**Background**

A public electricity utility is tendering for wheeled patrol robots for its outdoor substations. Staff now walk each yard to read gauges and find hot joints, often at night and in rain. The robot drives stored routes, carries a colour camera and a thermal camera, and reports by radio.

**Goals**

- 100 robots a year, at a contract price of at most €60,000 each.
- Raised, the cameras look out at least 750 mm above the ground. Lowered for travel with the cameras level, the robot is at most 700 mm high, to pass under pipework.
- The cameras turn full circle without unwinding, and look from 25° below level to 80° above.
- 1 m/s on the flat, five hours' work on a charge, ramps of 15°.
- It turns about on a path 1 m wide.
- It has an emergency stop to ISO 13850 and halts within 0.5 m from full speed.
- A robot with a dead battery can be pushed out of a bay, and one fitter can change its battery, with no lift above 20 kg.

**Constraints**

- At most 850 mm long, 650 mm wide and 100 kg; at least 45 mm of ground clearance.
- The raised head bears a horizontal push of 165 N.
- IP55, from -10 to +40 °C.
- The utility's docks stay. They charge 36 V batteries at 43.8 V and 15 A, through two spring contacts 68 mm apart and 82 mm above the ground. These stand on a tongue that reaches 110 mm under the robot's nose, with its top at 90 mm. The docks stand in frost-free sheds.
- The maker is a small machine builder with sheet-metal and machining shops. Tooling may cost €15,000 in all, and two fitters assemble each robot.

**Design reasoning**

## What the yard asks

The narrow path settles the running gear, and the two heights settle the mast. I budget 80 kg. The load cases are a turn on the spot on dry concrete, a 15° ramp, 165 N on the raised head, and a dead battery in a live bay.

| Choice | Option | At the brief's limits | Result |
|---|---|---|---|
| Running gear | Steered axle, 320 wheelbase, 40° lock | 2 x (320/tan 40° + 282) = 1,330 mm circle | Over 1 m |
| | Four driven wheels, skid-steered | About 820 mm circle | Chosen |
| Mast | Fixed column | Cameras at 750 put the head's top near 815 | Over 700 |
| | Telescope | About 115 mm stroke; guides slide in the rain; the head stays over the battery hatch or the tail, even on the move | Rejected |
| | Arm with two driven joints | A second drive and brake, high up | Cost, weight |
| | One swinging link, levelled by a rod | One drive, turning joints only | Chosen |

## A hull built round the battery

A 36 V, 50 Ah pack holds 1,800 Wh, or 360 W for five hours. In lead-acid, at 35 Wh/kg, that is 51 kg: too heavy to lift, and it takes the robot to 114 kg. A lithium iron phosphate pack weighs 17 kg.

The pack is 230 mm long and lies low between the axles. These are 320 apart, and the drives' 80 mm flanges leave 240 between them.

Each wheel has a 250 W servo and a 40:1 reducer: 3,000/40 = 75 rpm, or 1.18 m/s on 300 mm tyres. In-line drives, with 80 mm for a straight reducer, make the robot 2 x (71 + 80 + 105 + 116) = 744 mm wide. Right-angle reducers lay the motors along the hull instead. The motors end 305 mm from the middle, and the 704 mm shell closes round them.

Each 25 mm axle runs in two 6205 bearings. The wheel's middle stands only 30 mm outside the outer one.

## Lifting the head and keeping it level

The link is 305 mm long and swings from level to upright. Folded, it lays the head between the axles.

The worm reducer hangs inside the hull, out of the rain, and an 08B-1 chain rises from it to the shoulder. At 65 N m the chain pulls 65/0.0245 = 2.7 kN.

Inside the link, a 5 x 16 mm stainless rod joins two equal 22 mm cranks, so the pan axis stays upright without a motor. The push gives 165 x 0.186 = 31 N m of pitch. The rod's lever is shortest at both ends of travel, 15.6 mm, so with the head's weight 14 mm off its pivot it carries 2.1 kN. Two 5 mm dowels 17 mm apart hold each crank: 2.1 x 15.6/17 = 1.9 kN each, 97 MPa in shear.

## Pan and tilt from one module

Both axes use the same stepper, 2:1 belt and 50:1 worm. The worm's lead angle is 4°, so it holds without a brake. A slip ring in the pan spindle allows endless turning. Camera leads pass through the hollow tilt shaft.

| Axis | Needs | Has |
|---|---|---|
| Wheel | Turn on the spot: 0.8 x 785 N x 0.16/(4 x 0.243) x 0.15 = 15.5 N m | 28 rated, 40 peak |
| Shoulder | 9.5 kg of head and fork, with the link: 31 N m; friction clamp: 5 | 55 rated, 65 peak |
| Pan | 7 kg x 0.13² x 5 rad/s² = 0.6 N m | 5 |
| Tilt | 4 kg out of balance by 20 mm: 0.8 N m | 5 |
| Wiper | 1 N at 40 mm: 0.04 N m | 0.3 |

## What a hundred a year can be made from

The price and the tooling limit rule out moulds for small parts. One forming tool makes the shell. One wheel unit is used four times and one worm module twice.

| Pieces | Material | Process | What it asks |
|---|---|---|---|
| Belly pan, sill, side plates | 5052 | Laser, folding, welding | Axle seats bored after welding |
| Shell | ASA | Vacuum forming, routing | Leaning walls |
| Housings, bells, hubs | 6061; hubs 7075 | Turning | Both bearing seats in one chucking |
| Axles, worms | 42CrMo4 | Turning, grinding | Ground seats |
| Rims | 5052 | Spinning | Two halves that clamp the tyre |
| Mast foot, cheeks, link halves, platform | 6061 | Milling | Both pivots of a link half in one set-up |
| Mast pivots | Stainless 420 and 303 | Turning, milling | Crank and stud cut from the solid |
| Head frame, covers, pod ends | 6061 | Milling | Access from two sides; for the frame, four |
| Pod tubes | 6063 | Sawing | Faced ends for the seals |
| Grille, service panel, axle cowls | PA12 | Powder printing | No tool |
| Gaskets, collars | EPDM foam and rubber | Laser cutting | Flat shapes |

Motors, reducers, bearings, chain, worm wheels, cameras, scanner, battery and cased electronics are bought.

## Cables, assembly and service

One supply cable with CAN and one Ethernet cable run inside the link. They part at plugs under the mast foot and under the head, so either comes off as a unit.

Assembly order:

1. Weld and coat the hull.
2. Lower in the drives, then the battery.
3. Fit the bridges with lift drive and scanner.
4. Fit the shell. Sixteen screws draw its skirt onto foam.
5. Bolt on the bench-built mast; lay and close the chain.
6. Fit the electronics tray and hatch, then the head, antennas and wheels.

To change the battery, raise the mast, undo the hatch's twelve screws, and lift out tray, clamp bars and pack. Without power, a 6 mm key through the deck winds the mast 3.6° a turn.

## Check against the brief

- **Camera height:** met; 839 mm at the lower lens, for 750.
- **Folded height:** met; 600 mm with the cameras level, 660 at the worst tilt, under 700.
- **View:** met; endless pan, -30° to +90° for -25° to +80°.
- **Speed:** met by calculation; 1.18 m/s for 1.
- **Five hours:** to be tested at -10 °C, heaters on, against the 360 W average, which takes the pack's full charge.
- **15° ramps:** the drive is ample, 7.6 N m a wheel of 28 rated. Tipping, estimated at 37° folded and 26° upright, is to be tested. Above 10° the robot drives only with its mast down.
- **Turning:** met as drawn; about 820 mm. The circle grows when the rear axle moves back, and is to be checked against the 1 m path.
- **Emergency stop:** 1.18²/(2 x 0.2 x 9.81) = 0.355 m, which leaves relay and drivers 0.145/1.18 = 0.12 s to react if it is to halt within 0.5 m; to be tested, as is ISO 13850. The drives brake first, and torque goes off a second later.
- **Dead battery:** the pack is 17 kg of the 20 allowed, so the lift is met. Releasing the wheel brakes then needs an outside 24 V supply at the deck socket, so a portable one must be delivered with each robot; the pushing force is to be tested.
- **Size:** met as drawn; 704 x 564 mm for 850 x 650, and up to 765 long when the head turns on the upright mast. The tail grows with the axle's move, and must keep the robot within 850 mm.
- **Ground clearance:** met; 55 mm under the screw heads, for 45.
- **Mass:** 80 kg of 100 by budget; to be weighed.
- **165 N push:** with the head's weight, the shoulder sees at most 0.305 x √(165² + 100²) = 59 N m. That is above the reducer's 55 rating, which is for a turning worm, but under its 65 peak. A push is a short load on a worm at rest, and the friction clamp holds 5 N m of it, so the reducer passes with 59 - 5 = 54 N m. Pushed from the side, the shoulder's two pivots take 165 x 0.491 = 81 N m, and a push on one pod puts 165 x 0.129 = 21 N m on the pan worm: their bearings and teeth are still to be worked out. The robot as a whole misses the target: with the mast upright its centre of mass lies an estimated 120 mm ahead of the rear axle, and a push toward the tail tips it at 785 x 0.12/0.848 = 110 N. The rear axle must move back until the centre of mass lies 0.2 m ahead of it, which takes 785 x 0.2/0.848 = 185 N to tip; hull, shell, the places of the lift reducer and the rear wheel drivers, turning circle and wheel torque have to be worked out again. The model doesn't have this change yet; its rear axle is still in the old place. Release waits for this change, those sums and a trial push.
- **IP55 and -10 to +40 °C:** to be tested. Heaters serve the windows and the gear housing.
- **Dock:** met for the pads, 68 mm apart at 82 mm height, 96 mm behind the nose, and for 15 A, on a 20 A inlet. The tongue's top passes 5.6 mm under the nose's screw heads, less tyre squash and up to 2.5 mm of wear; the squash has to be measured.
- **Price and tooling:** not costed; parts, labour and tools have to be priced against €60,000 a robot and €15,000 in all. The shell's single forming tool and the repeated wheel and worm units serve both; the rims' spinning formers come on top. Whether two fitters can assemble 100 a year is to be timed on a first robot.

Weak spots I accept: the folded mast covers the hatch, and there is no suspension. I don't accept the upright head's place, 38 mm behind the rear axle; it stays open until that moves back. The crank dowels' holes must lie within 0.015 mm, so every piece is gauged.

design.py (build123d, millimetres) builds the pieces and their assembly, and ends with product, the parts list, where each made piece names the folder of its shop programs. Its other words: bodies: what moves as one, the first standing still; joins: how the copies of a body hold; joints: a tree, each at 0 in the pose drawn; stops: copies that meet at the end of a range; loops: pins that close a linkage; couples: gears, screws, belts and cables; rolls: how it runs on the floor; cables: drawn only; order: each copy with the way it comes from, and how far; show: about six seconds of the product at work; along: threaded on before the wire is fixed; bends: pressed aside as the other moves; yearly: how many are made in a year; spec: the ratings, loads, sizes and flows of such a product; drives: what moves each axis; tools: tool points with their payload; tolerances: datums, sizes and fits that matter, by piece. Part 1 of 5:

FILE: design.py
"""Wheeled substation patrol robot: skid-steered chassis, lifting mast and dual-spectrum pan-tilt head."""

import functools
import math
from collections import defaultdict
from contextlib import contextmanager

from build123d import *


X, Y, Z = Vector(1, 0, 0), Vector(0, 1, 0), Vector(0, 0, 1)
SIDES = (-1, 1)
ON_BASE = (Align.CENTER, Align.CENTER, Align.MIN)
FROM_CORNER = (Align.MIN, Align.MIN, Align.MIN)
LEAD_IN = 0.5
GRIP = 0.01  # interference of a bearing's seats: k5 on the shaft, M7 in the bore
PIN_GRIP = 0.02  # by which a dowel's hole is reamed under, in the piece that keeps it
SLIP = 0.04  # play of a pilot, taken off the shaft
SLOT_PLAY, SLOT_TRAVEL = 0.02, 1  # room of a pair's second dowel, across its slot and along it

LIFT_ANGLE, PAN_ANGLE, TILT_ANGLE = 44, -30, 9
LIFT_RANGE, TILT_RANGE, WIPER_RANGE = (0, 90), (-33, 93), (0, 100)  # in work the tilt keeps 3 degrees off its stops

# Wheels; depths count outward from the side plate
TYRE_D, TYRE_WIDTH, TREAD_DEPTH, TREAD_GROOVES = 300, 78, 2.5, 30
TYRE_SQUEEZE = 1  # by which the rims stretch the tyre and pinch each bead
AXLE_Y, AXLE_Z, TYRE_X = 160, TYRE_D / 2, 243
RIM_SEAT_R, RIM_FLANGE_R, RIM_WALL, RIM_BEND = 92, 104, 3, 4
RIM_INNER_DEPTH, RIM_OUTER_DEPTH, RIM_JOINT = 50, 18, 93
RIM_CIRCLE, RIM_SCREWS, WHEEL_CIRCLE, WHEEL_SCREWS, WHEEL_PILOT = 150, 6, 60, 4, 40
HUB_START, HUB_FLANGE, HUB_FACE, HUB_END, HUB_BORE, CAP_HEIGHT = 63, 80, 90, 96, 22, 14
AXLE_D, AXLE_START, AXLE_END, AXLE_BEARINGS, COUPLING_SEAT = 25, -30, 94, (-2, 39), 20
AXLE_KEYS = ((COUPLING_SEAT, -18), (HUB_BORE, 80))  # seat diameter and middle of each key
KEY_SIZE, KEY_LENGTH, KEY_SUNK, KEY_PROUD = 6, 20, 3.5, 2.8  # DIN 6885 A
HOUSING_D, HOUSING_FLANGE_D, HOUSING_FLANGE, HOUSING_END = 64, 88, 10, 61
HOUSING_CIRCLE, HOUSING_SCREWS = 76, 6
SPIGOT_END, END_FLOAT, SEAL_SLEEVE_D = -10, 0.3, 32
BELL_END, BELL_WAIST, BELL_BORE, BELL_FLANGE, BELL_PILOT = -71, 64, 58, 10, 4
COUPLING_D, COUPLING_LENGTH, COUPLING_HUB, COUPLING_END = 55, 54, 18, -12  # jaw coupling of size 24, short hubs
COUPLING_SCREWS = ((16, COUPLING_END - COUPLING_LENGTH + COUPLING_HUB / 2), (COUPLING_SEAT, COUPLING_END - COUPLING_HUB / 2))  # bore and middle of each hub
SERVO_PILOT, SERVO_CIRCLE, SERVO_FRAME, SERVO_FLANGE = 50, 70, 60, 8  # frame 60 servo face
REDUCER_INPUT, REDUCER_MOTOR_FACE, MOTOR_LENGTH, WHEEL_RATIO = -59, 40, 105, 40

# Hull; the scanner's end, +y, is the front
HULL_X, HULL_Y, FLOOR_Z, SILL_Z, SHEET = 166, 240, 57, 102, 3
PAN_HEIGHT, CORNER_POST = SILL_Z - SHEET - FLOOR_Z, 8
DRAINS, DRAIN_STEM, DRAIN_CIRCLE, DRAIN_HOLE = [(a * 135, b * 205) for a in SIDES for b in SIDES], 5, 14, 4  # one in each corner of the tub
SIDE_PLATE, SIDE_END, SIDE_SHOULDER = 6, 320, (276, 200)
INSIDE_X = HULL_X - SIDE_PLATE
BRIDGE, BRIDGE_PITCH, MAST_BRIDGE_Y, MAST_BRIDGE_WIDTH = 12, 42, -214, 130
BATTERY, BAR_Y, BAR_SECTION, BATTERY_SCREW_X = (290, 230, 142), 85, (25, 12), 100
BAR_Z, BAR_END = FLOOR_Z + SHEET + BATTERY[2], INSIDE_X - 0.5
CLEAT, CLEAT_SCREW = (32, 12, 20), 10
CLEAT_X = INSIDE_X - CLEAT[1] / 2
MOUNT_X, MOUNT_HEIGHT, TRAY_X, TRAY_Y = 138, 10, 146, (-139, 147)
TRAY_Z = BAR_Z + BAR_SECTION[1] + MOUNT_HEIGHT
DRIVER, DRIVER_AT = (90, 66, 28), (262, 153)
END_PLATE_Y, END_PLATE_X, END_PLATE_TOP, END_SHEET, END_FOOT, END_SCREWS = 313, 100, 246, 4, 30, (-80, 0, 80)
FAN, FAN_DEPTH, FAN_HOLES, FAN_OPENING, FAN_X, FAN_Z = 50, 15, 40, 47, (-57, 0, 57), 208
SWITCH_D, SWITCH_LENGTH, SWITCH_STUD, SWITCH_STUD_X, SWITCH_NECK, SWITCH_SPINDLE = 45, 45, 16, 11, 10, 8  # the main switch
SONAR_X, SONAR_Z, SONAR_LENGTH, WALL_Z = 120, 150, 28, 82
SONAR_POD, SONAR_POD_WALL, SONAR_POD_Y, SONAR_DROP = (34, 50, 28), 2.5, -348, 14
SONAR_POD_SCREWS, SONAR_LEAD_Y, SONAR_LEAD_HOLE = [(s * 24, 23) for s in SIDES], -310, 12
CONTACT, CONTACT_X, CONTACT_SCREW = (50, 20, 4), 34, 12
CONTACT_BLOCK, CONTACT_BLOCK_SCREW, CONTACT_SLEEVE_D, BOND_STUD_X = (160, 28, 12), 71, 7, 100
WASHER, LUG, LUG_BARREL, CONE_WASHER = 0.8, 0.8, 9, 1  # on the M4 studs
POWER_BOARD, POWER_BOARD_AT, POWER_BOARD_HOLES, BOARD, STANDOFF = (144, 100), (61, 95), (134, 90), 1.6, 8
BRANCH_X, BRANCH_Y, FUSE_TO_PLUG = [14 * k - 56 for k in range(9)], (24, -14), 20  # fuses and plugs of the power board
DRIVE_PLUG_X, LOGIC_PLUG_X, INLET_Y, FAN_PINS = 21, 37, 36, (-0.5, 2.5)
TRAY_UNITS = {  # length, width, height, and place on the tray
    "Computer": ((120, 120, 36), (-73, 86)),
    "Network switch": ((82, 66, 24), (-92, -104)),
    "Inertial unit": ((32, 32, 16), (-4, -54)),
    "Radio": ((66, 36, 20), (-109, -5)),
    "Lift driver": ((66, 64, 24), (-15, -105)),
    "Safety relay": ((112, 100, 45), (77, -87)),  # a case 45 wide, on its side
    "Contactor": ((90, 60, 50), (97, 5)),
    "Converter 24 V": ((58, 58, 22), (19, -5)),
    "Converter 12 V": ((58, 58, 22), (-43, -5)),
}
PORT, PORT_X, PORT_Z = (12, 14, 9), [14.5 * k for k in range(-2, 3)], 12  # RJ45 sockets of the network switch, IEC 60603-7
FLOOR_UNITS = {"Charge combiner": ((70, 44, 22), (0, 172)), "Brake chopper": ((150, 70, 30), (0, -175))}  # cooled by the belly pan

# Shell: height, half width, half length and corner radius; the scanner end mirrors the grille end
SHELL_ROWS = ((104, 196, 352, 26), (251, 187, 337, 46), (259, 181, 331, 42), (292, 178, 327, 40))
SHELL_WALL, RIM_Z, DECK_Z = 3, SHELL_ROWS[0][0], SHELL_ROWS[-1][0]
FRAME_TOP = DECK_Z - SHELL_WALL
FLANGE_WIDTH, FLANGE_SHEET, FLANGE_GAP, FLANGE_Z, SILL_FOAM, INSERT_D = 18, 8, 0.1, 106, 6, 5  # inside the skirt; the foam is squeezed from 6 to 4
SKIRT_SCREWS = [(a * x, b * y) for x, y in ((184, 60), (184, 250), (160, 340), (55, 340)) for a in SIDES for b in SIDES]
SKIRT_SPACER, SKIRT_PLAY, SKIRT_WASHER = 6, 1.5, 1.2  # the shell grows by 1 at each end in the sun
SKIRT_WALL = 2.8  # the sheet is drawn thinner down the walls
NOTCH_X, NOTCH_Y, NOTCH_Z = 141, -290, 234
ANTENNA_X, ANTENNA_Y, ANTENNA_TOP, ANTENNA_D = 159, -309, 569, 27
GRILLE, GRILLE_Z, GRILLE_WALL, SLATS, SLAT_PITCH, GRILLE_SCREWS = (190, 80), 201, 3, 6, 11, (174, 44)
PANEL_WALL_AT, PANEL_FALL, INLET_MAT, OUTLET_MAT, MAT_SQUEEZE = 9, 3, (161, 56, 4), (66, 71, 10), 1
BAFFLE_AT, BAFFLE_WALL, BAFFLE_EDGE, SPLASH_LIP = 12, 2, -22, 5  # behind the slats
OUTLET, OUTLET_SLOTS, OUTLET_PITCH, OUTLET_HOOD_EDGE = (56, 3.5), 7, 6, -24
STOP_AT, PANEL_HOLE = (120, -230), 22.3  # IEC 60947-5-1 panel hole
SCANNER_Y, SCANNER_D, SCANNER_TOP, SCANNER_BAND, SCANNER_CIRCLE = 231, 118, 382, (318, 360), 76
SCANNER_BRIDGE_Y, SCANNER_BRIDGE_WIDTH = 224, 110
SHELL_SCREWS = [(s * 84, -264) for s in SIDES]
LIFTING_POINTS = [(s * 138, y) for s in SIDES for y in (-172, SCANNER_BRIDGE_Y)]  # M8, for DIN 580 eye bolts in place of the shell's screws
DECK_BUTTONS, TOW_SOCKET = {"Reset button": (110, 298), "Brake release button": (-110, 298)}, (-70, 298)
HATCH, HATCH_Y, HATCH_SHEET, HATCH_GAP, HATCH_OPENING, HATCH_OPENING_Y = (338, 340), 10, 2, 2, (302, 296), 4
HATCH_ROWS = (-154, -45, 65, 174)
HATCH_END_SCREWS = [(s * 55, y) for s in SIDES for y in HATCH_ROWS[::3]]
HATCH_SCREWS = HATCH_END_SCREWS + [(s * (HULL_X - SIDE_PLATE / 2), y) for s in SIDES for y in HATCH_ROWS]
COLLAR_WIDTH, COLLAR_GRIP, COLLAR_SHEET = 6, 1, 3
COWL_R, COWL_WALL, COWL_FOAM, COWL_GAP = 46, 8, 5, 3.4

# Mast; sizes in the forks count from their pivot
SHOULDER_Y, SHOULDER_Z, LINK_LENGTH, LINK_R, LINK_HALF, LINK_EDGE = -212, 357, 305, 35, 16, 3
LINK_WALL, HUB_WALL, RIB_Y, RIB_WIDTH, RIB_START, CABLE_SLOT = 3, 8, -8, 12, 44, 5
LINK_SCREWS_LEFT, LINK_SCREWS_RIGHT, LINK_DOWELS = (85, 235), (54, 160, 252), (120, 200)
LINK_DOWEL, LINK_DOWEL_DEPTH = 4, 6
PIVOT_SEAL, PIVOT_CORD, PIVOT_GROOVE = 50, 3, (4, 1.5)  # O-ring between link and chain cheek: its mean diameter, its cord and its groove
FORK_GAP, CHEEK, CHEEK_COVER, HEAD_CHEEK, TOE_Y, TOE_Z, TOE_R = 17, 25, 3, 22, -66, -37, 16
FOOT_X, FOOT_Y, FOOT_PLATE, FOOT_BLOCK, FOOT_BLOCK_Y = 62, (-66, 44), 10, 30, (-58, 42)
CHEEK_BOTTOM = FRAME_TOP + FOOT_PLATE - SHOULDER_Z
CHEEK_SCREWS = ((-49, -48), (0, -48))
HOLD_DOWN_SCREWS, CHEEK_GAP = [(-24, y) for y in (-59, -10)], 1  # draw the chain cheek onto its gasket
STOP_R, STOP_SLOT, STOP_OVERRUN, REST = 26, (11, 5.5), 2, (30, 13, 3)
FOOT_SCREWS = [(s * 52, y) for s in SIDES for y in (-54, 33)]
FOOT_DOWELS, FOOT_DOWEL, FOOT_SLOT_DEPTH = ((52, -30), (52, 10)), 4, 8.8  # the second one's slot is blind, to keep rain out
COVER_SCREWS = ((3, -35), (-10, -35), (-37, -51), (-60, -51))
CRANK_R, CRANK_ANGLE, TRUNNION_D, TRUNNION_SEAT = 22, 135, 25, 3
CRANK_DOWEL, CRANK_DOWEL_CIRCLE, CRANK_DOWEL_DEPTH, CRANK_DOWEL_POSITION = 5, 17, 8, 0.015
ROD, ROD_WIDTH, ROD_EYE, ROD_GUIDE = 5, 16, 19, (15, 12)  # the guide: how far above the link's middle, and its diameter
JOINT_BORE, JOINT_BALL, JOINT_D, JOINT_WIDTHS = 6, 10, 14, (6, 4)  # spherical plain bearing GE 6, ISO 12240-1
TRUNNION_CIRCLE, TRUNNION_SCREWS, TRUNNION_NECK, DRIVE_HEXAGON, CLAMP_HEXAGON = 39, 6, 28, 20, 13
JOURNAL_BUSH, JOURNAL_BOSS = (28, 10), 34
CHAIN_PITCH, ROLLER, CHAIN_INSIDE, CHAIN_WIDTH, CHAIN_PLATE = 12.7, 8.51, 7.75, 17, 11.8  # ISO 606 08B-1
SPROCKET_TEETH, CHAIN_LINKS, CHAIN_SLACK, CHAIN_X = 12, 34, 1, -29.5
CHAIN_ROOM, CHAIN_WAY, ISLAND = 31.5, CHAIN_WIDTH + 2, (-16, 9, -29)  # the island in the chain's loop: its two sides and its top
CHEEK_SPLIT, CHEEK_RIB = -26, 8  # above the split the rim round the chain belongs to the cover
SPROCKET_R = CHAIN_PITCH / 2 / math.sin(math.pi / SPROCKET_TEETH)
SPROCKET_TIP, SPROCKET_WIDTH, SPROCKET_HUB_D, DRIVE_HUB_D = 26.5, 7.2, 30, 33
CHAIN_CENTRES = ((CHAIN_LINKS - SPROCKET_TEETH) * CHAIN_PITCH - CHAIN_SLACK) / 2
TENSIONER, TENSIONER_Y, TENSIONER_SCREW, SHOE_DROP = (24, 12, 24), 50, 8, 16
SHOE_D, SHOE_FACE, SHOE_LENGTH, SHOE_THREAD, SHOE_PUSH = 24, 20, 13, 6, 7  # pushed in by 7 it takes up the slack, and by 13 it takes up 3.5
LIFT_Z = SHOULDER_Z - CHAIN_CENTRES
LIFT_X, LIFT_WIDTH, LIFT_FACE, LIFT_WORM, LIFT_MOTOR_LENGTH, LIFT_RATIO = -92, 70, 56, 40, 145, 50
LIFT_SCREWS, LIFT_MOTOR_SCREWS, LIFT_FLANGE, LIFT_NECK = (44, 36), (82, 20), (92, 36, 6), 22
LIFT_SHAFT_D, LIFT_KEY = 18, (6, 2.5)  # DIN 6885 A: its width, and how far it stands proud
MAGNET_FLATS, MAGNET_HEIGHT, MAGNET_STUD, MAGNET_GAP, MAGNET_ROOM = 10, 4, 8, 1.5, 14  # the lift encoder's target
HAND_SHAFT_D, HAND_SHAFT_TOP, HAND_HEXAGON, HAND_RATIO, HAND_HOLE = 12, 28, 6, 2, 16  # for an ISO 2936 key, through the deck
HAND_AT = (LIFT_X, SHOULDER_Y - LIFT_FACE - LIFT_NECK)
SLEEVE_D, SLEEVE_LENGTH, KNOB_D, KNOB_HEIGHT, KNOB_NECK = 30, 32, 40, 13, 7.5
LINING, LINING_BORE, SPRING_WELL, CLAMP_SPRINGS = 1, 17, 7, 4
SPRING_D, SPRING_BORE, SPRING_SHEET, SPRING_FITTED = 20, 10.2, 0.8, 1  # DIN 2093 B 20, 1.35 high when free
CABLE_Y, BUSH_D, BUSH_LENGTH, MAST_CABLE, CABLE_ASIDE = 20, 12, 6, 4, 2.5
SLACK_START, SLACK_STEP, SLACK_SWING, SLACK_BENDS = 60, 46, 10, 4  # the cables snake along the link, and draw straight as it rises
PLUG_FLANGE, PLUG_SCREWS, PLUG_SUNK, PLUG_BACK = (39.2, 12.5, 1), 33.3, 4.4, (26, 9, 7)  # D-sub DA-15, IEC 60807: mated, the flanges stand 6.35 to 7.1 apart
PLUG_SHELL, SOCKET_NOSE = 6, 6.2
PLUG_POCKET, WIRE_ROOM, PLUG_WELL, PLUG_WELL_DEPTH = (28, 13, 3), 9, 22, 7  # behind a plug, for its 15 wires to gather
PLATFORM, PLATFORM_Z, PLATFORM_Y, PLATFORM_WEB, HEAD_CHEEK_SCREW = (140, 120, 18), 48, 14, 8, 22
HEAD_PIVOT_Y = SHOULDER_Y + LINK_LENGTH * math.cos(math.radians(LIFT_ANGLE))
HEAD_PIVOT_Z = SHOULDER_Z + LINK_LENGTH * math.sin(math.radians(LIFT_ANGLE))

# Head; heights count from the foot of the pan base, or of the head frame
PAN_BASE, PAN_BASE_SCREWS, PAN_WELL, PAN_GAP = (112, 100, 42), (92, 76), 17, 2
HEAD_DOWELS = ((-46, 0), (46, 16))  # out of line, so that the head goes on one way only
HEAD_DOWEL, HEAD_DOWEL_SUNK, HEAD_DOWEL_PROUD = 6, 9, 11  # they are over 5 deep in the head before its plug meets the socket
HEAD_DOWEL_DEPTH, HEAD_DOWEL_LEAD_IN = HEAD_DOWEL_PROUD + 2, 2 * LEAD_IN  # of their hole and their slot in the pan base
FOOT_SEAL, WELL_DRAIN = 74.5, (3.5, 1.5)  # mean diameter of the O-ring under the head; the well's drain, and its height over the floor
HEAD_X, HEAD_HEIGHT, FRAME_Y, COVER_DEPTH, HEAD_CORNER, COVER_EDGE, TILT_Z = 71, 132, 42, 19, 10, 8, 76
FRAME_SIDE, FRAME_FLOOR, FRAME_ROOF, COVER_WALL, GASKET, GASKET_GAP = 12, 8, 6, 3, 1.5, 1
FRAME_FOOT = PAN_BASE[2] + PAN_GAP
TIE_SCREWS = [(s * 65, z) for s in SIDES for z in (16, 116)]
SHAFT_D, SHAFT_BORE, SEAL_LAND, FLAT = 20, 12.5, 24, 0.5
SHAFT_SLIDE = SHAFT_D - 0.02  # wherever a bearing or a hub has to slide along
TILT_STOP_R, TILT_STOP_PIN, TILT_STOP_SLOT = 20, 3, (4, 3.5)
SPINDLE_CIRCLE, SPINDLE_PILOT_D, SPINDLE_PILOT, SPINDLE_TOP, PAN_BEARINGS, PAN_HUB_D, PAN_HUB_CIRCLE = 34, 26, 3, 89, (29, 55), 38, 52
MODULE, WHEEL_TEETH, WHEEL_FACE, WORM_D, WORM_LENGTH, WORM_NECK, BACKLASH = 1, 50, 8, 14, 22, 10, 0.03
WORM_CENTRES, WORM_HEIGHT, WORM_SEAT, WORM_BEARINGS = (MODULE * WHEEL_TEETH + WORM_D) / 2, 16, 6, (-25, 20.5)
WORM_SHIM = (13, 18.9, 0.5)  # DIN 988, between the outer ring and the motor plate
WHEEL_HUB_D, WHEEL_NOSE, WHEEL_HUB_END, WHEEL_SET_SCREW = 28, 6, 13, 9
WHEEL_KEY, WHEEL_KEY_LENGTH, WHEEL_KEY_SUNK, WHEEL_KEY_PROUD = 4, 16, 2.5, 1.8  # DIN 6885 A, small for the hollow shafts
WHEEL_KEY_AT = (WHEEL_HUB_END - WHEEL_NOSE) / 2
BLOCK_R, BLOCK_T, BLOCK_HEIGHT, BLOCK_BASE, BLOCK_GAP = (20, 50), (-33, 27), 30, 7, 19
BLOCK_SCREWS, READER_SCREWS = ((36, -13), (36, 13)), ((26, -29), (44, -29))
ENCODER_RING_D, READ_GAP, READER_WIDTH = 29, 0.5, 17.5  # the gap is set with a feeler
BLOCK_DOWELS, BLOCK_DOWEL_DEPTH, MESH_TRAVEL = ((36, -23), (36, 23)), 4, 0.5  # the block slides so far on its dowels
PLATE_SCREWS, STEPPER_AT = ((46, 6), (46, 25), (24, 5)), (36.8, 52.1)
STEPPER, STEPPER_LENGTH, STEPPER_HOLES, STEPPER_PILOT = 42, 40, 31, 22  # NEMA 17
PILOT_SLOT = (STEPPER_PILOT + 1, STEPPER_PILOT + 0.3)  # along the belt and across it, which keeps the stepper off the encoder rings
PULLEY_AT, WORM_PULLEY, MOTOR_PULLEY, BELT_WIDTH, BELT_THICK = 32, 25, 12.2, 6, 1
HEAD_BOARD, HEAD_BOARD_Z, HEAD_BOARD_HOLES, BOSS = (104, 36), 104, (64, 27), 7
HEAD_PLUGS = {"pan stepper": (-45, 14.5), "tilt stepper": (-21.4, 14.5), "pan read head": (-8, 14.5), "tilt read head": (5.2, 14.5), "heater": (21, 14.5),
              "thermal pod": (44, 14.5), "slip ring": (-19, -13.4), "programming": (-4, -13.4), "zoom pod": (17, -13.4)}
STEPPER_DRIVERS, GAP_PAD = (-42, -25), (32, 16, BOSS + 1)  # along the head board; a soft pad, squeezed by 1, leads their heat to the cover
HEATER_X, HEATER_Z, HEATER_HOLE = 37, 70, 30
POD, POD_WALL, POD_CORNER, POD_X, POD_TUBE, POD_PLATE, POD_SPIGOT = 100, 3, 10, 129, 154, 8, 3
POD_FLANGE_X, POD_FLANGE_D, POD_FLANGE_CIRCLE, POD_SET_SCREW, TILT_SHAFT = 67, 46, 56, 19.5, 182
POD_PLAY, CORD, CORD_GROOVE, CORD_DEPTH = 0.3, 1.5, 2, 1.1
TIE_RODS, SLED_Y, SLED_WIDTH, SLED_SHEET, SLED_END = 80, -37, 48, 3, 60
SLED_SCREWS, CAMERA_SCREWS = ((-14, -18), (14, -18)), [(s * 15, z) for s in SIDES for z in (14, 48)]
HOOD_SHEET, HOOD_GAP, HOOD_EDGE_Y, HOOD_PEAK, HOOD_SCREWS = 1.5, 3, 25, 16, (56, 100)
ZOOM_Y, ZOOM_WINDOW, BEZEL_D, LAMP_AT, LAMP_D, WIPER_AT, WIPER_LENGTH = -9, 52, 58, (20, 32), 18, (35, -22), 64
BEZEL_BORE, BEZEL_DEPTH = 46, 5
WIPER_LIFT, WIPER_HUB, WIPER_SCREW, BLADE_START, BLADE_HEIGHT = 3, 6, 10.5, 17, 4
LEAF, LEAF_WIDTH, LEAF_TIP, LEAF_ANGLE, LEAF_PRELOAD = 0.4, 4, 44, 10, 3  # bent 3 degrees further than it sits, it presses with 1 N
THERMAL_Y, THERMAL_WINDOW, LIGHT_SENSOR_Y, LIGHT_SENSOR_D, GLASS = -5, 38, 32, 8, 3
FOIL_D, FOIL, THERMOSTAT, THERMOSTAT_R, DESICCANT, DESICCANT_Y = 54, 0.4, (8, 10, 4), 32, (40, 20, 6), 28  # window heater and drier of each pod

# Standard parts
PITCH = {3: 0.5, 4: 0.7, 5: 0.8, 6: 1, 8: 1.25}
CLEARANCE = {3: 3.4, 4: 4.5, 5: 5.5, 6: 6.6, 8: 9}
COUNTERBORE = {4: (8, 4.5), 5: (10, 5.5), 6: (11, 6.5), 8: (15, 8.5)}
CAP_HEAD = {3: 5.5, 4: 7, 5: 8.5, 6: 10, 8: 13}
NUT = {4: (7, 3.2), 5: (8, 6.2), 6: (10, 5.2)}
CIRCLIPS = {52: (55, 2.15, 2, 46), 20: (19, 1.3, 1.2, 23.4)}  # DIN 472 and 471: the groove's diameter and width, thickness, and the free edge
BEARINGS = {"6205": (25, 52, 15, 33.6), "6805": (25, 37, 7, 28.8), "6804": (20, 32, 7, 23.8), "626": (6, 19, 6, 10.2)}


def seat_for(number):
    """Diameter and depth of the bore for a bearing's outer ring, M7."""
    return round(BEARINGS[number][1] - GRIP, 2), BEARINGS[number][2]


def polar(radius, angle):
    return radius * math.cos(math.radians(angle)), radius * math.sin(math.radians(angle))


def circle_of(diameter, count, z=0, start=0):
    """Points evenly spaced on a bolt circle."""
    return [(*polar(diameter / 2, start + 360 * k / count), z) for k in range(count)]


def corners_of(length, width, z=0, centre=(0, 0)):
    """The four points of a rectangular hole pattern."""
    return [(centre[0] + a * length / 2, centre[1] + b * width / 2, z) for a in SIDES for b in SIDES]


def at_height(points, z):
    return [(p[0], p[1], z) for p in points]


def turned(*corners):
    """Half section of a round piece, from (diameter, z) or (diameter, z, chamfer)."""
    spots, points = [Vector(c[0] / 2, c[1]) for c in corners], []
    for k, corner in enumerate(corners):
        neighbours = (spots[k - 1], spots[(k + 1) % len(spots)])
        points += [spots[k] + (n - spots[k]).normalized() * corner[2] for n in neighbours] if len(corner) > 2 else [spots[k]]
    with BuildSketch(Plane.XZ) as half:
        Polygon(*[(p.X, p.Y) for p in points], align=None)
    return half.sketch


def outline(*corners, plane=Plane.XY):
    """A sketch from (x, y) or (x, y, corner radius), counter-clockwise."""
    with BuildSketch(plane) as shape:
        Polygon(*[c[:2] for c in corners], align=None)
        for x, y, radius in [c for c in corners if len(c) > 2]:
            fillet(shape.vertices().sort_by_distance((x, y, 0))[0], radius)
    return shape.sketch


def patch(length, width, corner, plane):
    return outline(*[(a * length / 2, b * width / 2, corner) for a, b in ((-1, -1), (1, -1), (1, 1), (-1, 1))], plane=plane)


def stop_slot(plane, radius, width, pin, angles):
    """An arc whose ends a pin meets at these two angles."""
    play = math.degrees((width - pin) / 2 / radius)
    with BuildSketch(plane) as slot:
        with BuildLine(mode=Mode.PRIVATE) as path:
            CenterArc((0, 0), radius, min(angles) + play, max(angles) - min(angles) - 2 * play)
        SlotArc(path.wire(), width)
    return slot.sketch


def dowel_slot(dowels, diameter):
    """For the second dowel of a pair: it points at the first, so it clocks the piece and leaves their distance free."""
    first, second = map(Vector, dowels)
    with BuildSketch(Plane(second, x_dir=first - second, z_dir=Z)) as slot:
        SlotCenterToCenter(SLOT_TRAVEL, diameter + SLOT_PLAY)
    return slot.sketch


def facing(points, way):
    return [Plane(p, z_dir=way).location for p in points]


def rounds(points, way, diameter, length, mode=Mode.ADD):
    with Locations(*facing(points, way)):
        Cylinder(diameter / 2, length, align=ON_BASE, mode=mode)


def block(xs, ys, zs, mode=Mode.ADD):
    with Locations((min(xs), min(ys), min(zs))):
        Box(*(abs(b - a) for a, b in (xs, ys, zs)), align=FROM_CORNER, mode=mode)


def holes(points, way, diameter, depth):
    rounds(points, way, diameter, depth, Mode.SUBTRACT)


def cones(points, way, mouth, bottom):
    with Locations(*facing(points, way)):
        Cone(mouth / 2, bottom / 2, (mouth - bottom) / 2, align=ON_BASE, mode=Mode.SUBTRACT)


def seats(points, way, diameter, depth):
    """Bores for bearings and pilots, with their lead-in."""
    holes(points, way, diameter, depth)
    cones(points, way, diameter + 2 * LEAD_IN, diameter)


def tapped(points, way, size, depth, blind=True):
    holes(points, way, size, depth)
    if blind:
        holes(points, way, size - PITCH[size], depth + 3 * PITCH[size])


def counterbored(points, way, size, depth):
    holes(points, way, CLEARANCE[size], depth)
    holes(points, way, *COUNTERBORE[size])


def countersunk(points, way, size, depth):
    """For ISO 10642 heads."""
    holes(points, way, CLEARANCE[size], depth)
    cones(points, way, 2.24 * size, CLEARANCE[size])


def unit_holes(size, z=0, centre=(0, 0)):
    """Two tapped holes under a boxed unit, along its longer side."""
    reach = Vector(size[0] / 2 - 7, 0) if size[0] >= size[1] else Vector(0, size[1] / 2 - 7)
    return [(centre[0] + s * reach.X, centre[1] + s * reach.Y, z) for s in SIDES]


def plug_screws(z):
    return [(s * PLUG_SCREWS / 2, 0, z) for s in SIDES]


def keyway(plane, length, width, middle):
    """From its floor outward, for a key that is tight in it, P9; the plane's y runs along the shaft."""
    with BuildSketch(plane, mode=Mode.PRIVATE) as slot:
        with Locations((0, middle)):
            SlotOverall(length, width - 0.02, rotation=90)
    return slot.sketch


def plug_pocket(at, way, along, room=1, through=None):
    """For one half of a pair of plugs that mate as the two faces meet, with so much room behind it; in a thin plate its threads go through."""
    face = Plane(at, x_dir=along, z_dir=way)
    extrude(patch(42, 15, 3, face), amount=PLUG_SUNK, dir=way, mode=Mode.SUBTRACT)
    extrude(patch(*PLUG_POCKET, face), amount=PLUG_SUNK + PLUG_BACK[2] + room, dir=way, mode=Mode.SUBTRACT)
    tapped([face.from_local_coords(p) for p in plug_screws(PLUG_SUNK)], way, 3, through - PLUG_SUNK if through else 6.5, blind=not through)


# Hull


def make_belly_pan():
    """A tray folded from one sheet; a post is welded into the notch at each corner."""
    height, bend = PAN_HEIGHT, 2 * SHEET
    with BuildPart() as pan:
        for plane, half, other in ((Plane.XZ, HULL_X, HULL_Y), (Plane.YZ, HULL_Y, HULL_X)):
            inner = half - SHEET
            channel = outline((-half, height), (-half, 0, bend), (half, 0, bend), (half, height), (inner, height),
                              (inner, SHEET, SHEET), (-inner, SHEET, SHEET), (-inner, height), plane=plane)
            extrude(channel, amount=other - CORNER_POST, both=True)
        for size, centre in FLOOR_UNITS.values():
            holes(unit_holes(size, centre=centre), Z, CLEARANCE[4], SHEET)
        holes(at_height(DRAINS, 0), Z, DRAIN_STEM, SHEET)
        holes([(x + dx, y + dy, 0) for x, y in DRAINS for dx, dy, _ in circle_of(DRAIN_CIRCLE, 4)], Z, DRAIN_HOLE, SHEET)
        level = WALL_Z - FLOOR_Z
        holes([(x, HULL_Y, level) for x in (-CONTACT_BLOCK_SCREW, CONTACT_BLOCK_SCREW, BOND_STUD_X)], -Y, CLEARANCE[4], SHEET)
        with BuildSketch(Plane.XZ.offset(-HULL_Y)):  # windows round the contacts' studs
            with Locations(*[(s * CONTACT_X, level) for s in SIDES]):
                SlotCenterToCenter(2 * CONTACT_SCREW, 17)
        extrude(amount=SHEET, mode=Mode.SUBTRACT)
    return pan.part


def make_corner_post():
    with BuildPart() as post:
        Box(CORNER_POST, CORNER_POST, PAN_HEIGHT, align=ON_BASE)
    return post.part


def make_sill():
    """The flat frame that closes the underside of the shell."""
    _, half_width, half_length, corner = SHELL_ROWS[0]
    with BuildPart() as sill:
        with BuildSketch():
            RectangleRounded(2 * half_width, 2 * half_length, corner)
            RectangleRounded(2 * (INSIDE_X - 8), 2 * (HULL_Y - 14), 10, mode=Mode.SUBTRACT)
        extrude(amount=SHEET)
        holes([(x, s * (END_PLATE_Y - END_FOOT + 9), 0) for x in END_SCREWS for s in SIDES], Z, CLEARANCE[4], SHEET)
        holes([(s * SONAR_X + x, SONAR_POD_Y + y, 0) for s in SIDES for x, y in SONAR_POD_SCREWS], Z, CLEARANCE[4], SHEET)
        holes([(s * SONAR_X, SONAR_LEAD_Y, 0) for s in SIDES], Z, SONAR_LEAD_HOLE, SHEET)
        holes(at_height(SKIRT_SCREWS, 0), Z, SKIRT_SPACER + 2 * SKIRT_PLAY, SHEET)
    return sill.part


def make_sonar_pod():
    """Hangs under the sill's rear edge, so that nothing of the robot stands in the sonar's beam; its face is y = 0."""
    (width, length, height), wall = SONAR_POD, SONAR_POD_WALL
    with BuildPart() as pod:
        with BuildSketch():
            with Locations((0, SONAR_POD_SCREWS[0][1])):
                SlotCenterToCenter(2 * SONAR_POD_SCREWS[1][0], 12)
        extrude(amount=-SHEET)
        for inset, mode in ((0, Mode.ADD), (wall, Mode.SUBTRACT)):
            with BuildSketch():
                with Locations((0, length / 2)):
                    RectangleRounded(width - 2 * inset, length - 2 * inset, 4 - inset)
            extrude(amount=inset - height, mode=mode)
        holes([(0, 0, -SONAR_DROP)], Y, 16.5, wall)
        holes([(0, length - 2 * wall, -height)], Z, DRAIN_HOLE, wall)
        holes(at_height(SONAR_POD_SCREWS, 0), -Z, CLEARANCE[4], SHEET)
    return pod.part


def side_screws():
    """Along the hull and up: the screws that end in the bridges, and in the cleats of the battery bars."""
    bridges = [(y + k * BRIDGE_PITCH, FRAME_TOP - BRIDGE / 2) for y in (MAST_BRIDGE_Y, SCANNER_BRIDGE_Y) for k in (-1, 0, 1)]
    return bridges, [(s * BAR_Y + k * CLEAT_SCREW, BAR_Z - CLEAT[2] / 2) for s in SIDES for k in SIDES]


def make_side_plate():
    """Drawn flat: x runs along the hull, y is the height."""
    step_y, step_z = SIDE_SHOULDER
    bridges, cleats = side_screws()
    with BuildPart() as plate:
        extrude(outline((-SIDE_END, SILL_Z), (SIDE_END, SILL_Z), (SIDE_END, step_z, 6), (step_y, step_z, 6), (step_y, FRAME_TOP, 6),
                        (-step_y, FRAME_TOP, 6), (-step_y, step_z, 6), (-SIDE_END, step_z, 6)), amount=SIDE_PLATE)
        for s in SIDES:
            holes([(s * AXLE_Y, AXLE_Z, 0)], Z, HOUSING_D, SIDE_PLATE)
            holes([(s * AXLE_Y + x, AXLE_Z + y, 0) for x, y, _ in circle_of(HOUSING_CIRCLE, HOUSING_SCREWS, start=90)], Z, CLEARANCE[6], SIDE_PLATE)
            holes(unit_holes(DRIVER, centre=(s * DRIVER_AT[0], DRIVER_AT[1])), Z, CLEARANCE[4], SIDE_PLATE)
        holes(at_height(bridges + cleats, 0), Z, CLEARANCE[5], SIDE_PLATE)
        tapped([(y, FRAME_TOP, SIDE_PLATE / 2) for y in HATCH_ROWS], -Y, 3, 10)
    return plate.part


def bridge_blank(width, middle, pocket):
    """A cross member with three tapped holes in each end, lightened from below."""
    with BuildPart() as blank:
        Box(2 * INSIDE_X, width, BRIDGE, align=ON_BASE)
        for s in SIDES:
            tapped([(s * INSIDE_X, k * BRIDGE_PITCH, BRIDGE / 2) for k in (-1, 0, 1)], -s * X, 5, 12)
        for size, points in ((3, HATCH_END_SCREWS), (5, SHELL_SCREWS), (8, LIFTING_POINTS)):
            for x, y in (p for p in points if abs(p[1] - middle) < width / 2):
                tapped([(x, y - middle, BRIDGE)], -Z, size, BRIDGE, blind=False)
        for x, length, across in pocket:
            with BuildSketch():
                with Locations((x, 0)):
                    RectangleRounded(length, across, 9)
            extrude(amount=BRIDGE - 4, mode=Mode.SUBTRACT)
    return blank.part


def make_mast_bridge():
    pivot = SHOULDER_Y - MAST_BRIDGE_Y
    with BuildPart() as bridge:
        add(bridge_blank(MAST_BRIDGE_WIDTH, MAST_BRIDGE_Y, [(80, 30, 70)]))
        tapped([(x, pivot + y, BRIDGE) for x, y in FOOT_SCREWS], -Z, 6, BRIDGE, blind=False)
        holes([(x, pivot + y, BRIDGE) for x, y in FOOT_DOWELS], -Z, FOOT_DOWEL - PIN_GRIP, 8)
        counterbored(corners_of(*LIFT_SCREWS, BRIDGE, (LIFT_X, pivot)), -Z, 6, BRIDGE)
        counterbored([(CHAIN_X + s * TENSIONER_SCREW, pivot + TENSIONER_Y, BRIDGE) for s in SIDES], -Z, 4, BRIDGE)
        plug_pocket((0, pivot + CABLE_Y, BRIDGE), -Z, Y, through=BRIDGE)
        holes([(STOP_AT[0], STOP_AT[1] - MAST_BRIDGE_Y, BRIDGE)], -Z, 38, BRIDGE)
        with BuildSketch():
            with Locations((CHAIN_X, pivot)):
                RectangleRounded(CHAIN_WAY + 4, 2 * CHAIN_ROOM + 4, 5)
        extrude(amount=BRIDGE, mode=Mode.SUBTRACT)
    return bridge.part


def make_tensioner_block():
    """Hangs under the mast bridge, and holds the screw that pushes the shoe against the chain's slack strand."""
    _, width, height = TENSIONER
    with BuildPart() as holder:
        with Locations((0, 0, -height)):
            Box(*TENSIONER, align=ON_BASE)
        tapped([(s * TENSIONER_SCREW, 0, 0) for s in SIDES], -Z, 4, 10)
        tapped([(0, -width / 2, -SHOE_DROP)], Y, 6, width, blind=False)
    return holder.part


def make_chain_shoe():
    with BuildPart() as shoe:
        revolve(turned((0, 0), (SHOE_D, 0, (SHOE_D - SHOE_FACE) / 2), (SHOE_D, SHOE_LENGTH, LEAD_IN), (0, SHOE_LENGTH)), Axis.Z)
        tapped([(0, 0, SHOE_LENGTH)], -Z, 6, SHOE_THREAD + 1.5)
    return shoe.part


def make_scanner_bridge():
    centre = SCANNER_Y - SCANNER_BRIDGE_Y
    with BuildPart() as bridge:
        add(bridge_blank(SCANNER_BRIDGE_WIDTH, SCANNER_BRIDGE_Y, [(s * 86, 80, 90) for s in SIDES]))
        holes([(x, centre + y, 0) for x, y, _ in circle_of(SCANNER_CIRCLE, 4, start=45)], Z, CLEARANCE[5], BRIDGE)
        holes([(0, centre, 0)], Z, 24, BRIDGE)
    return bridge.part


def make_battery_bar():
    width, height = BAR_SECTION
    with BuildPart() as bar:
        Box(2 * BAR_END, width, height, align=ON_BASE)
        for s in SIDES:
            holes([(s * CLEAT_X, 0, height)], -Z, CLEARANCE[5], height)
            tapped([(s * MOUNT_X, 0, height)], -Z, 4, height, blind=False)
            holes([(s * BATTERY_SCREW_X, 0, height)], -Z, CLEARANCE[6], height)
    return bar.part


def make_cleat():
    """Stays on the side plate; the battery bar is screwed to it from above."""
    _, width, height = CLEAT
    with BuildPart() as cleat:
        Box(*CLEAT, align=ON_BASE)
        tapped([(s * CLEAT_SCREW, -width / 2, height / 2) for s in SIDES], Y, 5, width, blind=False)
        tapped([(0, 0, height)], -Z, 5, 10)
    return cleat.part


def make_tray():
    with BuildPart() as tray:
        extrude(outline((-TRAY_X, TRAY_Y[0], 10), (TRAY_X, TRAY_Y[0], 10), (TRAY_X, TRAY_Y[1], 10), (-TRAY_X, TRAY_Y[1], 10)), amount=SHEET)
        holes(corners_of(2 * MOUNT_X, 2 * BAR_Y), Z, CLEARANCE[4], SHEET)
        for size, centre in TRAY_UNITS.values():
            holes(unit_holes(size, centre=centre), Z, CLEARANCE[4], SHEET)
        tapped(corners_of(*POWER_BOARD_HOLES, centre=POWER_BOARD_AT), Z, 3, SHEET, blind=False)
    return tray.part


def make_end_plate():
    """An angle that stands behind the grille or the service panel; its outer face is y = 0."""
    height, t = END_PLATE_TOP - SILL_Z, END_SHEET
    with BuildPart() as plate:
        extrude(outline((0, 0, 2 * t), (END_FOOT, 0), (END_FOOT, t), (t, t, t), (t, height), (0, height), plane=Plane.YZ), amount=END_PLATE_X, both=True)
        tapped([(x, END_FOOT - 9, 0) for x in END_SCREWS], Z, 4, t, blind=False)
        tapped([(x, 0, z) for x, z, _ in corners_of(*GRILLE_SCREWS, centre=(0, GRILLE_Z - SILL_Z))], Y, 4, t, blind=False)
        for fan in FAN_X:
            holes([(fan, 0, FAN_Z - SILL_Z)], Y, FAN_OPENING, t)
            holes([(x, 0, z) for x, z, _ in corners_of(FAN_HOLES, FAN_HOLES, centre=(fan, FAN_Z - SILL_Z))], Y, CLEARANCE[3], t)
    return plate.part


def make_contact_block():
    length, width, height = CONTACT_BLOCK
    with BuildPart() as insulator:
        with BuildSketch():
            RectangleRounded(length, width, 5)
        extrude(amount=height)
        counterbored([(s * CONTACT_BLOCK_SCREW, 0, height) for s in SIDES], -Z, 4, height)
        holes([(s * CONTACT_X + k * CONTACT_SCREW, 0, height) for s in SIDES for k in SIDES], -Z, CONTACT_SLEEVE_D + 0.2, height)
    return insulator.part


def make_charge_contact():
    length, width, height = CONTACT
    with BuildPart() as contact:
        with BuildSketch():
            RectangleRounded(length, width, 4)
        extrude(amount=height)
        countersunk([(s * CONTACT_SCREW, 0, height) for s in SIDES], -Z, 4, height)
    return contact.part


def make_power_board():
    with BuildPart() as board:
        Box(*POWER_BOARD, BOARD, align=ON_BASE)
        holes(corners_of(*POWER_BOARD_HOLES), Z, 3.2, BOARD)
    return board.part


# Shell


@functools.cache
def shell_body(inset, skirt=0):
    """The solid within the shell's outer skin, or within a skin that lies so far inside it; skirt: how far on the deep walls."""
    levels = [row[0] - share * inset for row, share in zip(SHELL_ROWS, (0, 0.4, 0.4, 1))]
    with BuildPart() as body:
        for level, wall, (_, half_width, half_length, corner) in zip(levels, (skirt, skirt, inset, inset), SHELL_ROWS):
            with BuildSketch(Plane.XY.offset(level)):
                RectangleRounded(2 * (half_width - wall), 2 * (half_length - wall), corner - wall)
        loft(ruled=True)
        for level, radius in zip(levels[:0:-1], (8 - inset, 5 + inset, 8 - inset)):
            fillet([e for e in body.edges() if all(abs((e @ t).Z - level) < 0.01 for t in (0, 0.5, 1))], radius)
        for s in SIDES:
            with BuildPart(mode=Mode.SUBTRACT) as notch:
                for level, flare in ((NOTCH_Z - inset, inset), (DECK_Z + 8, inset + 4)):
                    with BuildSketch(Plane.XY.offset(level)):
                        with Locations((s * (NOTCH_X + 50), NOTCH_Y - 50)):
                            RectangleRounded(100 + 2 * flare, 100 + 2 * flare, 8 + flare)
                loft(ruled=True)
                fillet(notch.edges().group_by(Axis.Z)[0], 2 + inset)
        faces_at = defaultdict(list)
        for face in body.faces():
            for edge in face.edges():
                faces_at[edge].append(face)
        creases = [e for e, (a, *b) in faces_at.items() if (e @ 0.5).Z > NOTCH_Z - 10 and (e @ 0.5).Y < NOTCH_Y + 20
                   and b and a.normal_at(e @ 0.5).get_angle(b[0].normal_at(e @ 0.5)) > 15]
        fillet(creases, 5 - inset)
    return body.part

def deck_openings():
    """For the mast foot, the scanner, the hatch, the buttons, the tow socket, the hand shaft, the antennas and the screws."""
    with BuildSketch() as openings:
        with Locations((0, SHOULDER_Y + sum(FOOT_Y) / 2)):
            RectangleRounded(2 * FOOT_X + 2, FOOT_Y[1] - FOOT_Y[0] + 2, 9)
        with Locations((0, SCANNER_Y)):
            Circle(SCANNER_D / 2 + 1)
        with Locations(STOP_AT, TOW_SOCKET, *DECK_BUTTONS.values()):
            Circle(PANEL_HOLE / 2)
        with Locations(HAND_AT):
            Circle(HAND_HOLE / 2)
        with Locations(*[(s * ANTENNA_X, ANTENNA_Y) for s in SIDES]):
            Circle(16.3 / 2)  # N bulkhead
        with Locations(*SHELL_SCREWS):
            Circle(CLEARANCE[6] / 2)
        with Locations(*LIFTING_POINTS):
            Circle(5)
        with Locations((0, HATCH_OPENING_Y)):
            RectangleRounded(*HATCH_OPENING, 10)
        with GridLocations(0, 2 * BAR_Y, 1, 2):  # the battery bars and their screws come straight up through these
            RectangleRounded(2 * BAR_END + 2, BAR_SECTION[0] + 10, 5.5)
        with Locations(*HATCH_SCREWS):
            Circle(2.5)
    return openings.sketch


def end_opening():
    with BuildSketch() as opening:
        with Locations((0, GRILLE_Z)):
            RectangleRounded(GRILLE[0] + 1, GRILLE[1] + 1, 3.5)  # the cutter leaves round corners
    return opening.sketch


def sonar_openings():
    with BuildSketch() as openings:
        with Locations(*[(s * SONAR_X, SONAR_Z) for s in SIDES]):
            Circle(8.5)
    return openings.sketch


AXLE_NOTCH = HOUSING_D + 3


def axle_notches():
    """Seen from below, across both walls."""
    with BuildSketch() as notches:
        with GridLocations(2 * SHELL_ROWS[0][1] - 8, 2 * AXLE_Y, 2, 2):
            RectangleRounded(30, AXLE_NOTCH, 9)
    return notches.sketch


def make_shell():
    with BuildPart() as shell:
        add(shell_body(0))
        add(shell_body(SHELL_WALL, SKIRT_WALL), mode=Mode.SUBTRACT)
        extrude(Plane.XY.offset(NOTCH_Z - 10) * deck_openings(), amount=80, mode=Mode.SUBTRACT)
        extrude(Plane.XZ * end_opening(), amount=400, both=True, mode=Mode.SUBTRACT)
        extrude(Plane.XZ * sonar_openings(), amount=-400, mode=Mode.SUBTRACT)
        extrude(axle_notches(), amount=AXLE_Z + AXLE_NOTCH / 2, mode=Mode.SUBTRACT)
    return shell.part


def skirt_strip(end, hole, play):
    """Lies against the inside of the skirt, round one end or along one side, and stops so far short of the axle cowls."""
    (z0, *low), (z1, *high) = SHELL_ROWS[:2]
    share, cowl = (FLANGE_Z + FLANGE_SHEET - z0) / (z1 - z0), COWL_R + COWL_WALL + play
    half_width, half_length, corner = (a + (b - a) * share - SKIRT_WALL - FLANGE_GAP for a, b in zip(low, high))
    with BuildSketch() as strip:
        for inset, mode in ((0, Mode.ADD), (FLANGE_WIDTH, Mode.SUBTRACT)):
            RectangleRounded(2 * (half_width - inset), 2 * (half_length - inset), corner - inset, mode=mode)
        with Locations(*SKIRT_SCREWS):
            Circle(hole / 2, mode=Mode.SUBTRACT)
        with Locations((0, AXLE_Y + cowl + half_length / 2) if end else (half_width, 0)):
            Rectangle(*((3 * half_width, half_length) if end else (half_width, 2 * (AXLE_Y - cowl))), mode=Mode.INTERSECT)
    return strip.sketch


def skirt_flange(end):
    """Bonded into the skirt; its screws draw it down on the foam, and the skirt hangs past it as a drip edge."""
    with BuildPart() as flange:
        extrude(skirt_strip(end, INSERT_D, 1), amount=FLANGE_SHEET)  # holes for M4 heat-set inserts
    return flange.part


def make_end_flange():
    return skirt_flange(True)


def make_side_flange():
    return skirt_flange(False)


def skirt_gasket(end):
    """Its ends press on the cowls."""
    with BuildPart() as gasket:
        extrude(skirt_strip(end, SKIRT_SPACER, -0.5), amount=SILL_FOAM)
    return gasket.part


def make_sill_gasket():
    return skirt_gasket(True)


def make_side_gasket():
    return skirt_gasket(False)


def hatch_outline():
    with BuildSketch() as shape:
        with Locations((0, HATCH_Y)):
            RectangleRounded(*HATCH, 8)
        with Locations((0, SCANNER_Y)):
            Circle(SCANNER_D / 2 + COLLAR_WIDTH + 2, mode=Mode.SUBTRACT)
    return shape.sketch


def make_hatch():
    """Fuses, plugs and the chain's tensioner are reached through it; tray, battery bars and battery lift straight out by it."""
    with BuildPart() as hatch:
        extrude(hatch_outline(), amount=HATCH_SHEET)
        holes(at_height(HATCH_SCREWS, 0), Z, 4, HATCH_SHEET)
    return hatch.part


def make_hatch_gasket():
    with BuildPart() as gasket:
        with BuildSketch():
            add(hatch_outline())
            with Locations((0, HATCH_OPENING_Y)):
                RectangleRounded(*HATCH_OPENING, 10, mode=Mode.SUBTRACT)
            with Locations(*HATCH_SCREWS):
                Circle(4.1, mode=Mode.SUBTRACT)
        extrude(amount=1.5 * HATCH_GAP)
    return gasket.part


def make_scanner_collar():
    """Lies on the deck and grips the scanner, so that no rain runs down the gap."""
    with BuildPart() as collar:
        with BuildSketch():
            Circle(SCANNER_D / 2 + COLLAR_WIDTH)
            Circle(SCANNER_D / 2 - COLLAR_GRIP, mode=Mode.SUBTRACT)
        extrude(amount=COLLAR_SHEET)
    return collar.part


def collar_round(length, width, corner):
    with BuildPart() as collar:
        with BuildSketch():
            for grow, mode in ((COLLAR_WIDTH, Mode.ADD), (-COLLAR_GRIP, Mode.SUBTRACT)):
                RectangleRounded(length + 2 * grow, width + 2 * grow, corner + grow, mode=mode)
        extrude(amount=COLLAR_SHEET)
    return collar.part


def make_mast_collar():
    return collar_round(2 * FOOT_X, FOOT_Y[1] - FOOT_Y[0], 8)


def make_panel_collar():
    """Lies inside an end wall of the shell, and grips the grille or the service panel; it is higher than they are, since it leans."""
    return collar_round(GRILLE[0], GRILLE[1] + 0.8, 3)


def make_antenna_plate():
    """Leads a knock on the antenna into the walls of its notch."""
    with BuildPart() as plate:
        Cylinder(18, SHEET, align=ON_BASE)
        holes([(0, 0, 0)], Z, 16.3, SHEET)
    return plate.part


def cowl_depth(y):
    """From the side plate to the foam on the shell's leaning wall, so far above the axle."""
    (z0, x0, *_), (z1, x1, *_) = SHELL_ROWS[:2]
    return x0 + (x1 - x0) * (AXLE_Z + y - z0) / (z1 - z0) - SKIRT_WALL - HULL_X - COWL_GAP


def arch(foot):
    with BuildSketch() as shape:
        for radius, mode in ((COWL_R + COWL_WALL, Mode.ADD), (COWL_R, Mode.SUBTRACT)):
            add(outline((-radius, foot - AXLE_Z), (radius, foot - AXLE_Z), (radius, 0), (-radius, 0)), mode=mode)
            add(Circle(radius, mode=Mode.PRIVATE) & Rectangle(2 * radius, radius, align=(Align.CENTER, Align.MIN), mode=Mode.PRIVATE), mode=mode)
    return shape.sketch


def make_axle_cowl():
    """An arch on the sill that shuts the shell's notch off from the inside; z points outward, y is up."""
    reach = COWL_R + COWL_WALL + 1
    with BuildPart() as cowl:
        extrude(arch(SILL_Z), amount=30)
        extrude(outline((-reach, cowl_depth(-reach)), (reach, cowl_depth(reach)), (reach, 40), (-reach, 40), plane=Plane.YZ), amount=reach, both=True, mode=Mode.SUBTRACT)
    return cowl.part


def make_cowl_gasket():
    with BuildPart() as gasket:
        extrude(arch(SILL_Z), amount=COWL_FOAM)
    return gasket.part


def panel_depth(y):
    """From the end plate to the shell's leaning end face, so far above the middle of the grille."""
    (z0, _, y0, _), (z1, _, y1, _) = SHELL_ROWS[:2]
    return y0 + (y1 - y0) * (GRILLE_Z + y - z0) / (z1 - z0) - END_PLATE_Y


INLET_MAT_FOOT, OUTLET_MAT_FOOT = (GRILLE[1] / 2 - GRILLE_WALL - mat[1] for mat in (INLET_MAT, OUTLET_MAT))


def panel_frame():
    """The box of the grille and the service panel: its back is z = 0, and y is up."""
    width, height = GRILLE
    with BuildPart() as frame:
        with BuildSketch():
            RectangleRounded(width, height, 3)
            Rectangle(width - 2 * GRILLE_WALL, height - 2 * GRILLE_WALL, mode=Mode.SUBTRACT)
        extrude(amount=40)
        extrude(outline((-height, panel_depth(-height)), (height, panel_depth(height)), (height, 50), (-height, 50), plane=Plane.YZ),
                amount=width, both=True, mode=Mode.SUBTRACT)
        for s in SIDES:
            block((s * (GRILLE_SCREWS[0] / 2 - 5), s * (width / 2 - 1)), (-height / 2 + 2, height / 2 - 2), (0, GRILLE_WALL))
        floor = GRILLE_WALL - height / 2  # it falls outward
        extrude(outline((floor, 0), (floor + PANEL_FALL, 0), (floor, panel_depth(floor) - 2), plane=Plane.YZ), amount=width / 2 - 1, both=True)
        holes(corners_of(*GRILLE_SCREWS), Z, CLEARANCE[4], GRILLE_WALL)
    return frame.part


def make_grille():
    """Air gets in under the baffle and rises behind it to the filter; no jet has a straight way to a fan."""
    side, top, face = INLET_MAT[0] / 2, GRILLE[1] / 2 - 1, BAFFLE_AT + BAFFLE_WALL
    with BuildPart() as grille:
        add(panel_frame())
        for k in range(SLATS):
            y = (k - (SLATS - 1) / 2) * SLAT_PITCH
            nose = panel_depth(y) - 8
            extrude(outline((y - 1.3, BAFFLE_AT), (y + 1.3, BAFFLE_AT), (y + 1.3, nose, 1.2), (y - 1.3, nose, 1.2), plane=Plane.YZ),
                    amount=GRILLE[0] / 2 - 1, both=True)
        block((-side, side), (BAFFLE_EDGE, top), (BAFFLE_AT, face))
        block((-side, side), (INLET_MAT_FOOT - BAFFLE_WALL, INLET_MAT_FOOT), (0, SPLASH_LIP))  # the filter stands on it
        for s in SIDES:  # the baffle's side walls, and ribs that brace it and hold the filter
            block((s * side, s * (side + BAFFLE_WALL)), (-top, top), (0, face))
            block((s * FAN_X[2] / 2 - 1.5, s * FAN_X[2] / 2 + 1.5), (-top, top), (INLET_MAT[2] - MAT_SQUEEZE, face))
    return grille.part


def make_service_panel():
    """The outlet lies under a hood that is open only below."""
    (width, height), wall = GRILLE, PANEL_WALL_AT + GRILLE_WALL
    with BuildPart() as panel:
        add(panel_frame())
        block((-width / 2 + 1, width / 2 - 1), (-height / 2 + 2, height / 2 - 2), (PANEL_WALL_AT, wall))
        rounds(corners_of(*GRILLE_SCREWS, GRILLE_WALL), Z, 12, PANEL_WALL_AT - GRILLE_WALL)
        holes(corners_of(*GRILLE_SCREWS, GRILLE_WALL), Z, 9, PANEL_WALL_AT)
        holes([(x, FAN_Z - GRILLE_Z, PANEL_WALL_AT) for x in FAN_X[::2]], Z, PANEL_HOLE, GRILLE_WALL)
        for less, top, mode in ((0, height / 2 - 1, Mode.ADD), (BAFFLE_WALL, height / 2 - GRILLE_WALL, Mode.SUBTRACT)):
            hood = outline((OUTLET_HOOD_EDGE, wall), (top, wall), *[(y, panel_depth(y) - less) for y in (top, OUTLET_HOOD_EDGE)], plane=Plane.YZ)
            extrude(hood, amount=OUTLET[0] / 2 + GRILLE_WALL - less, both=True, mode=mode)
        with BuildSketch(Plane.XY.offset(PANEL_WALL_AT)):
            with Locations((0, FAN_Z - GRILLE_Z)), GridLocations(0, OUTLET_PITCH, 1, OUTLET_SLOTS):
                SlotOverall(*OUTLET)
            with Locations((0, OUTLET_MAT_FOOT)):  # a weep hole
                Rectangle(20, 2.4)
        extrude(amount=GRILLE_WALL, mode=Mode.SUBTRACT)
    return panel.part


# Wheel units: z points outward along the axle

AXLE_CLIP, AXLE_SLEEVE = AXLE_BEARINGS[0] - END_FLOAT - CIRCLIPS[52][2], AXLE_BEARINGS[1] + BEARINGS["6205"][2]


def make_bearing_housing():
    """Both bearings lie between its own shoulder and circlip; its spigot centres it in the side plate, and the bell on it."""
    seat, width = seat_for("6205")
    groove, groove_width, *_ = CIRCLIPS[52]
    shoulder, spigot = AXLE_BEARINGS[1] + width, HOUSING_D - 2 * SLIP
    with BuildPart() as housing:
        revolve(turned((seat, SPIGOT_END, LEAD_IN), (spigot, SPIGOT_END, LEAD_IN), (spigot, 0), (HOUSING_FLANGE_D, 0, LEAD_IN),
                       (HOUSING_FLANGE_D, HOUSING_FLANGE, LEAD_IN), (HOUSING_D, HOUSING_FLANGE), (HOUSING_D, HOUSING_END, 1),
                       (47, HOUSING_END, LEAD_IN), (47, shoulder), (seat, shoulder)), Axis.Z)
        holes([(0, 0, AXLE_CLIP)], Z, groove, groove_width)
        holes(circle_of(HOUSING_CIRCLE, HOUSING_SCREWS), Z, CLEARANCE[6], HOUSING_FLANGE)
    return housing.part


def make_bell():
    """Carries the reducer, in line with the axle; the coupling's set screws are reached through its waist."""
    face, floor = -SIDE_PLATE, SPIGOT_END - 1
    with BuildPart() as bell:
        revolve(turned((SERVO_PILOT, BELL_END, LEAD_IN), (80, BELL_END, LEAD_IN), (80, BELL_END + BELL_FLANGE), (BELL_WAIST, BELL_END + BELL_FLANGE),
                       (BELL_WAIST, face - BELL_FLANGE), (HOUSING_FLANGE_D, face - BELL_FLANGE), (HOUSING_FLANGE_D, face, LEAD_IN),
                       (HOUSING_D, face, LEAD_IN), (HOUSING_D, floor), (BELL_BORE, floor, LEAD_IN), (BELL_BORE, BELL_END + BELL_PILOT),
                       (SERVO_PILOT, BELL_END + BELL_PILOT)), Axis.Z)
        tapped(circle_of(HOUSING_CIRCLE, HOUSING_SCREWS, face), -Z, 6, BELL_FLANGE, blind=False)
        tapped(circle_of(SERVO_CIRCLE, 4, BELL_END, 45), Z, 5, BELL_FLANGE, blind=False)
        holes([(0, 0, z) for _, z in COUPLING_SCREWS], -Y, CLEARANCE[6], BELL_WAIST / 2)
    return bell.part


def make_axle():
    inner, outer = AXLE_BEARINGS
    collar, seat = inner + BEARINGS["6205"][2], AXLE_D + GRIP
    with BuildPart() as axle:
        revolve(turned((0, AXLE_START), (COUPLING_SEAT, AXLE_START, 1), (COUPLING_SEAT, inner - 2), (seat, inner - 2, LEAD_IN), (seat, collar),
                       (31, collar, LEAD_IN), (31, outer, LEAD_IN), (seat, outer), (seat, HUB_START - 1, LEAD_IN), (HUB_BORE - SLIP, HUB_START - 1),
                       (HUB_BORE - SLIP, AXLE_END, 1), (0, AXLE_END)), Axis.Z)
        tapped([(0, 0, AXLE_END)], -Z, 8, 16)
        for diameter, middle in AXLE_KEYS:
            extrude(keyway(Plane.YZ.offset(diameter / 2 - KEY_SUNK), KEY_LENGTH, KEY_SIZE, middle), amount=KEY_SIZE, mode=Mode.SUBTRACT)
    return axle.part
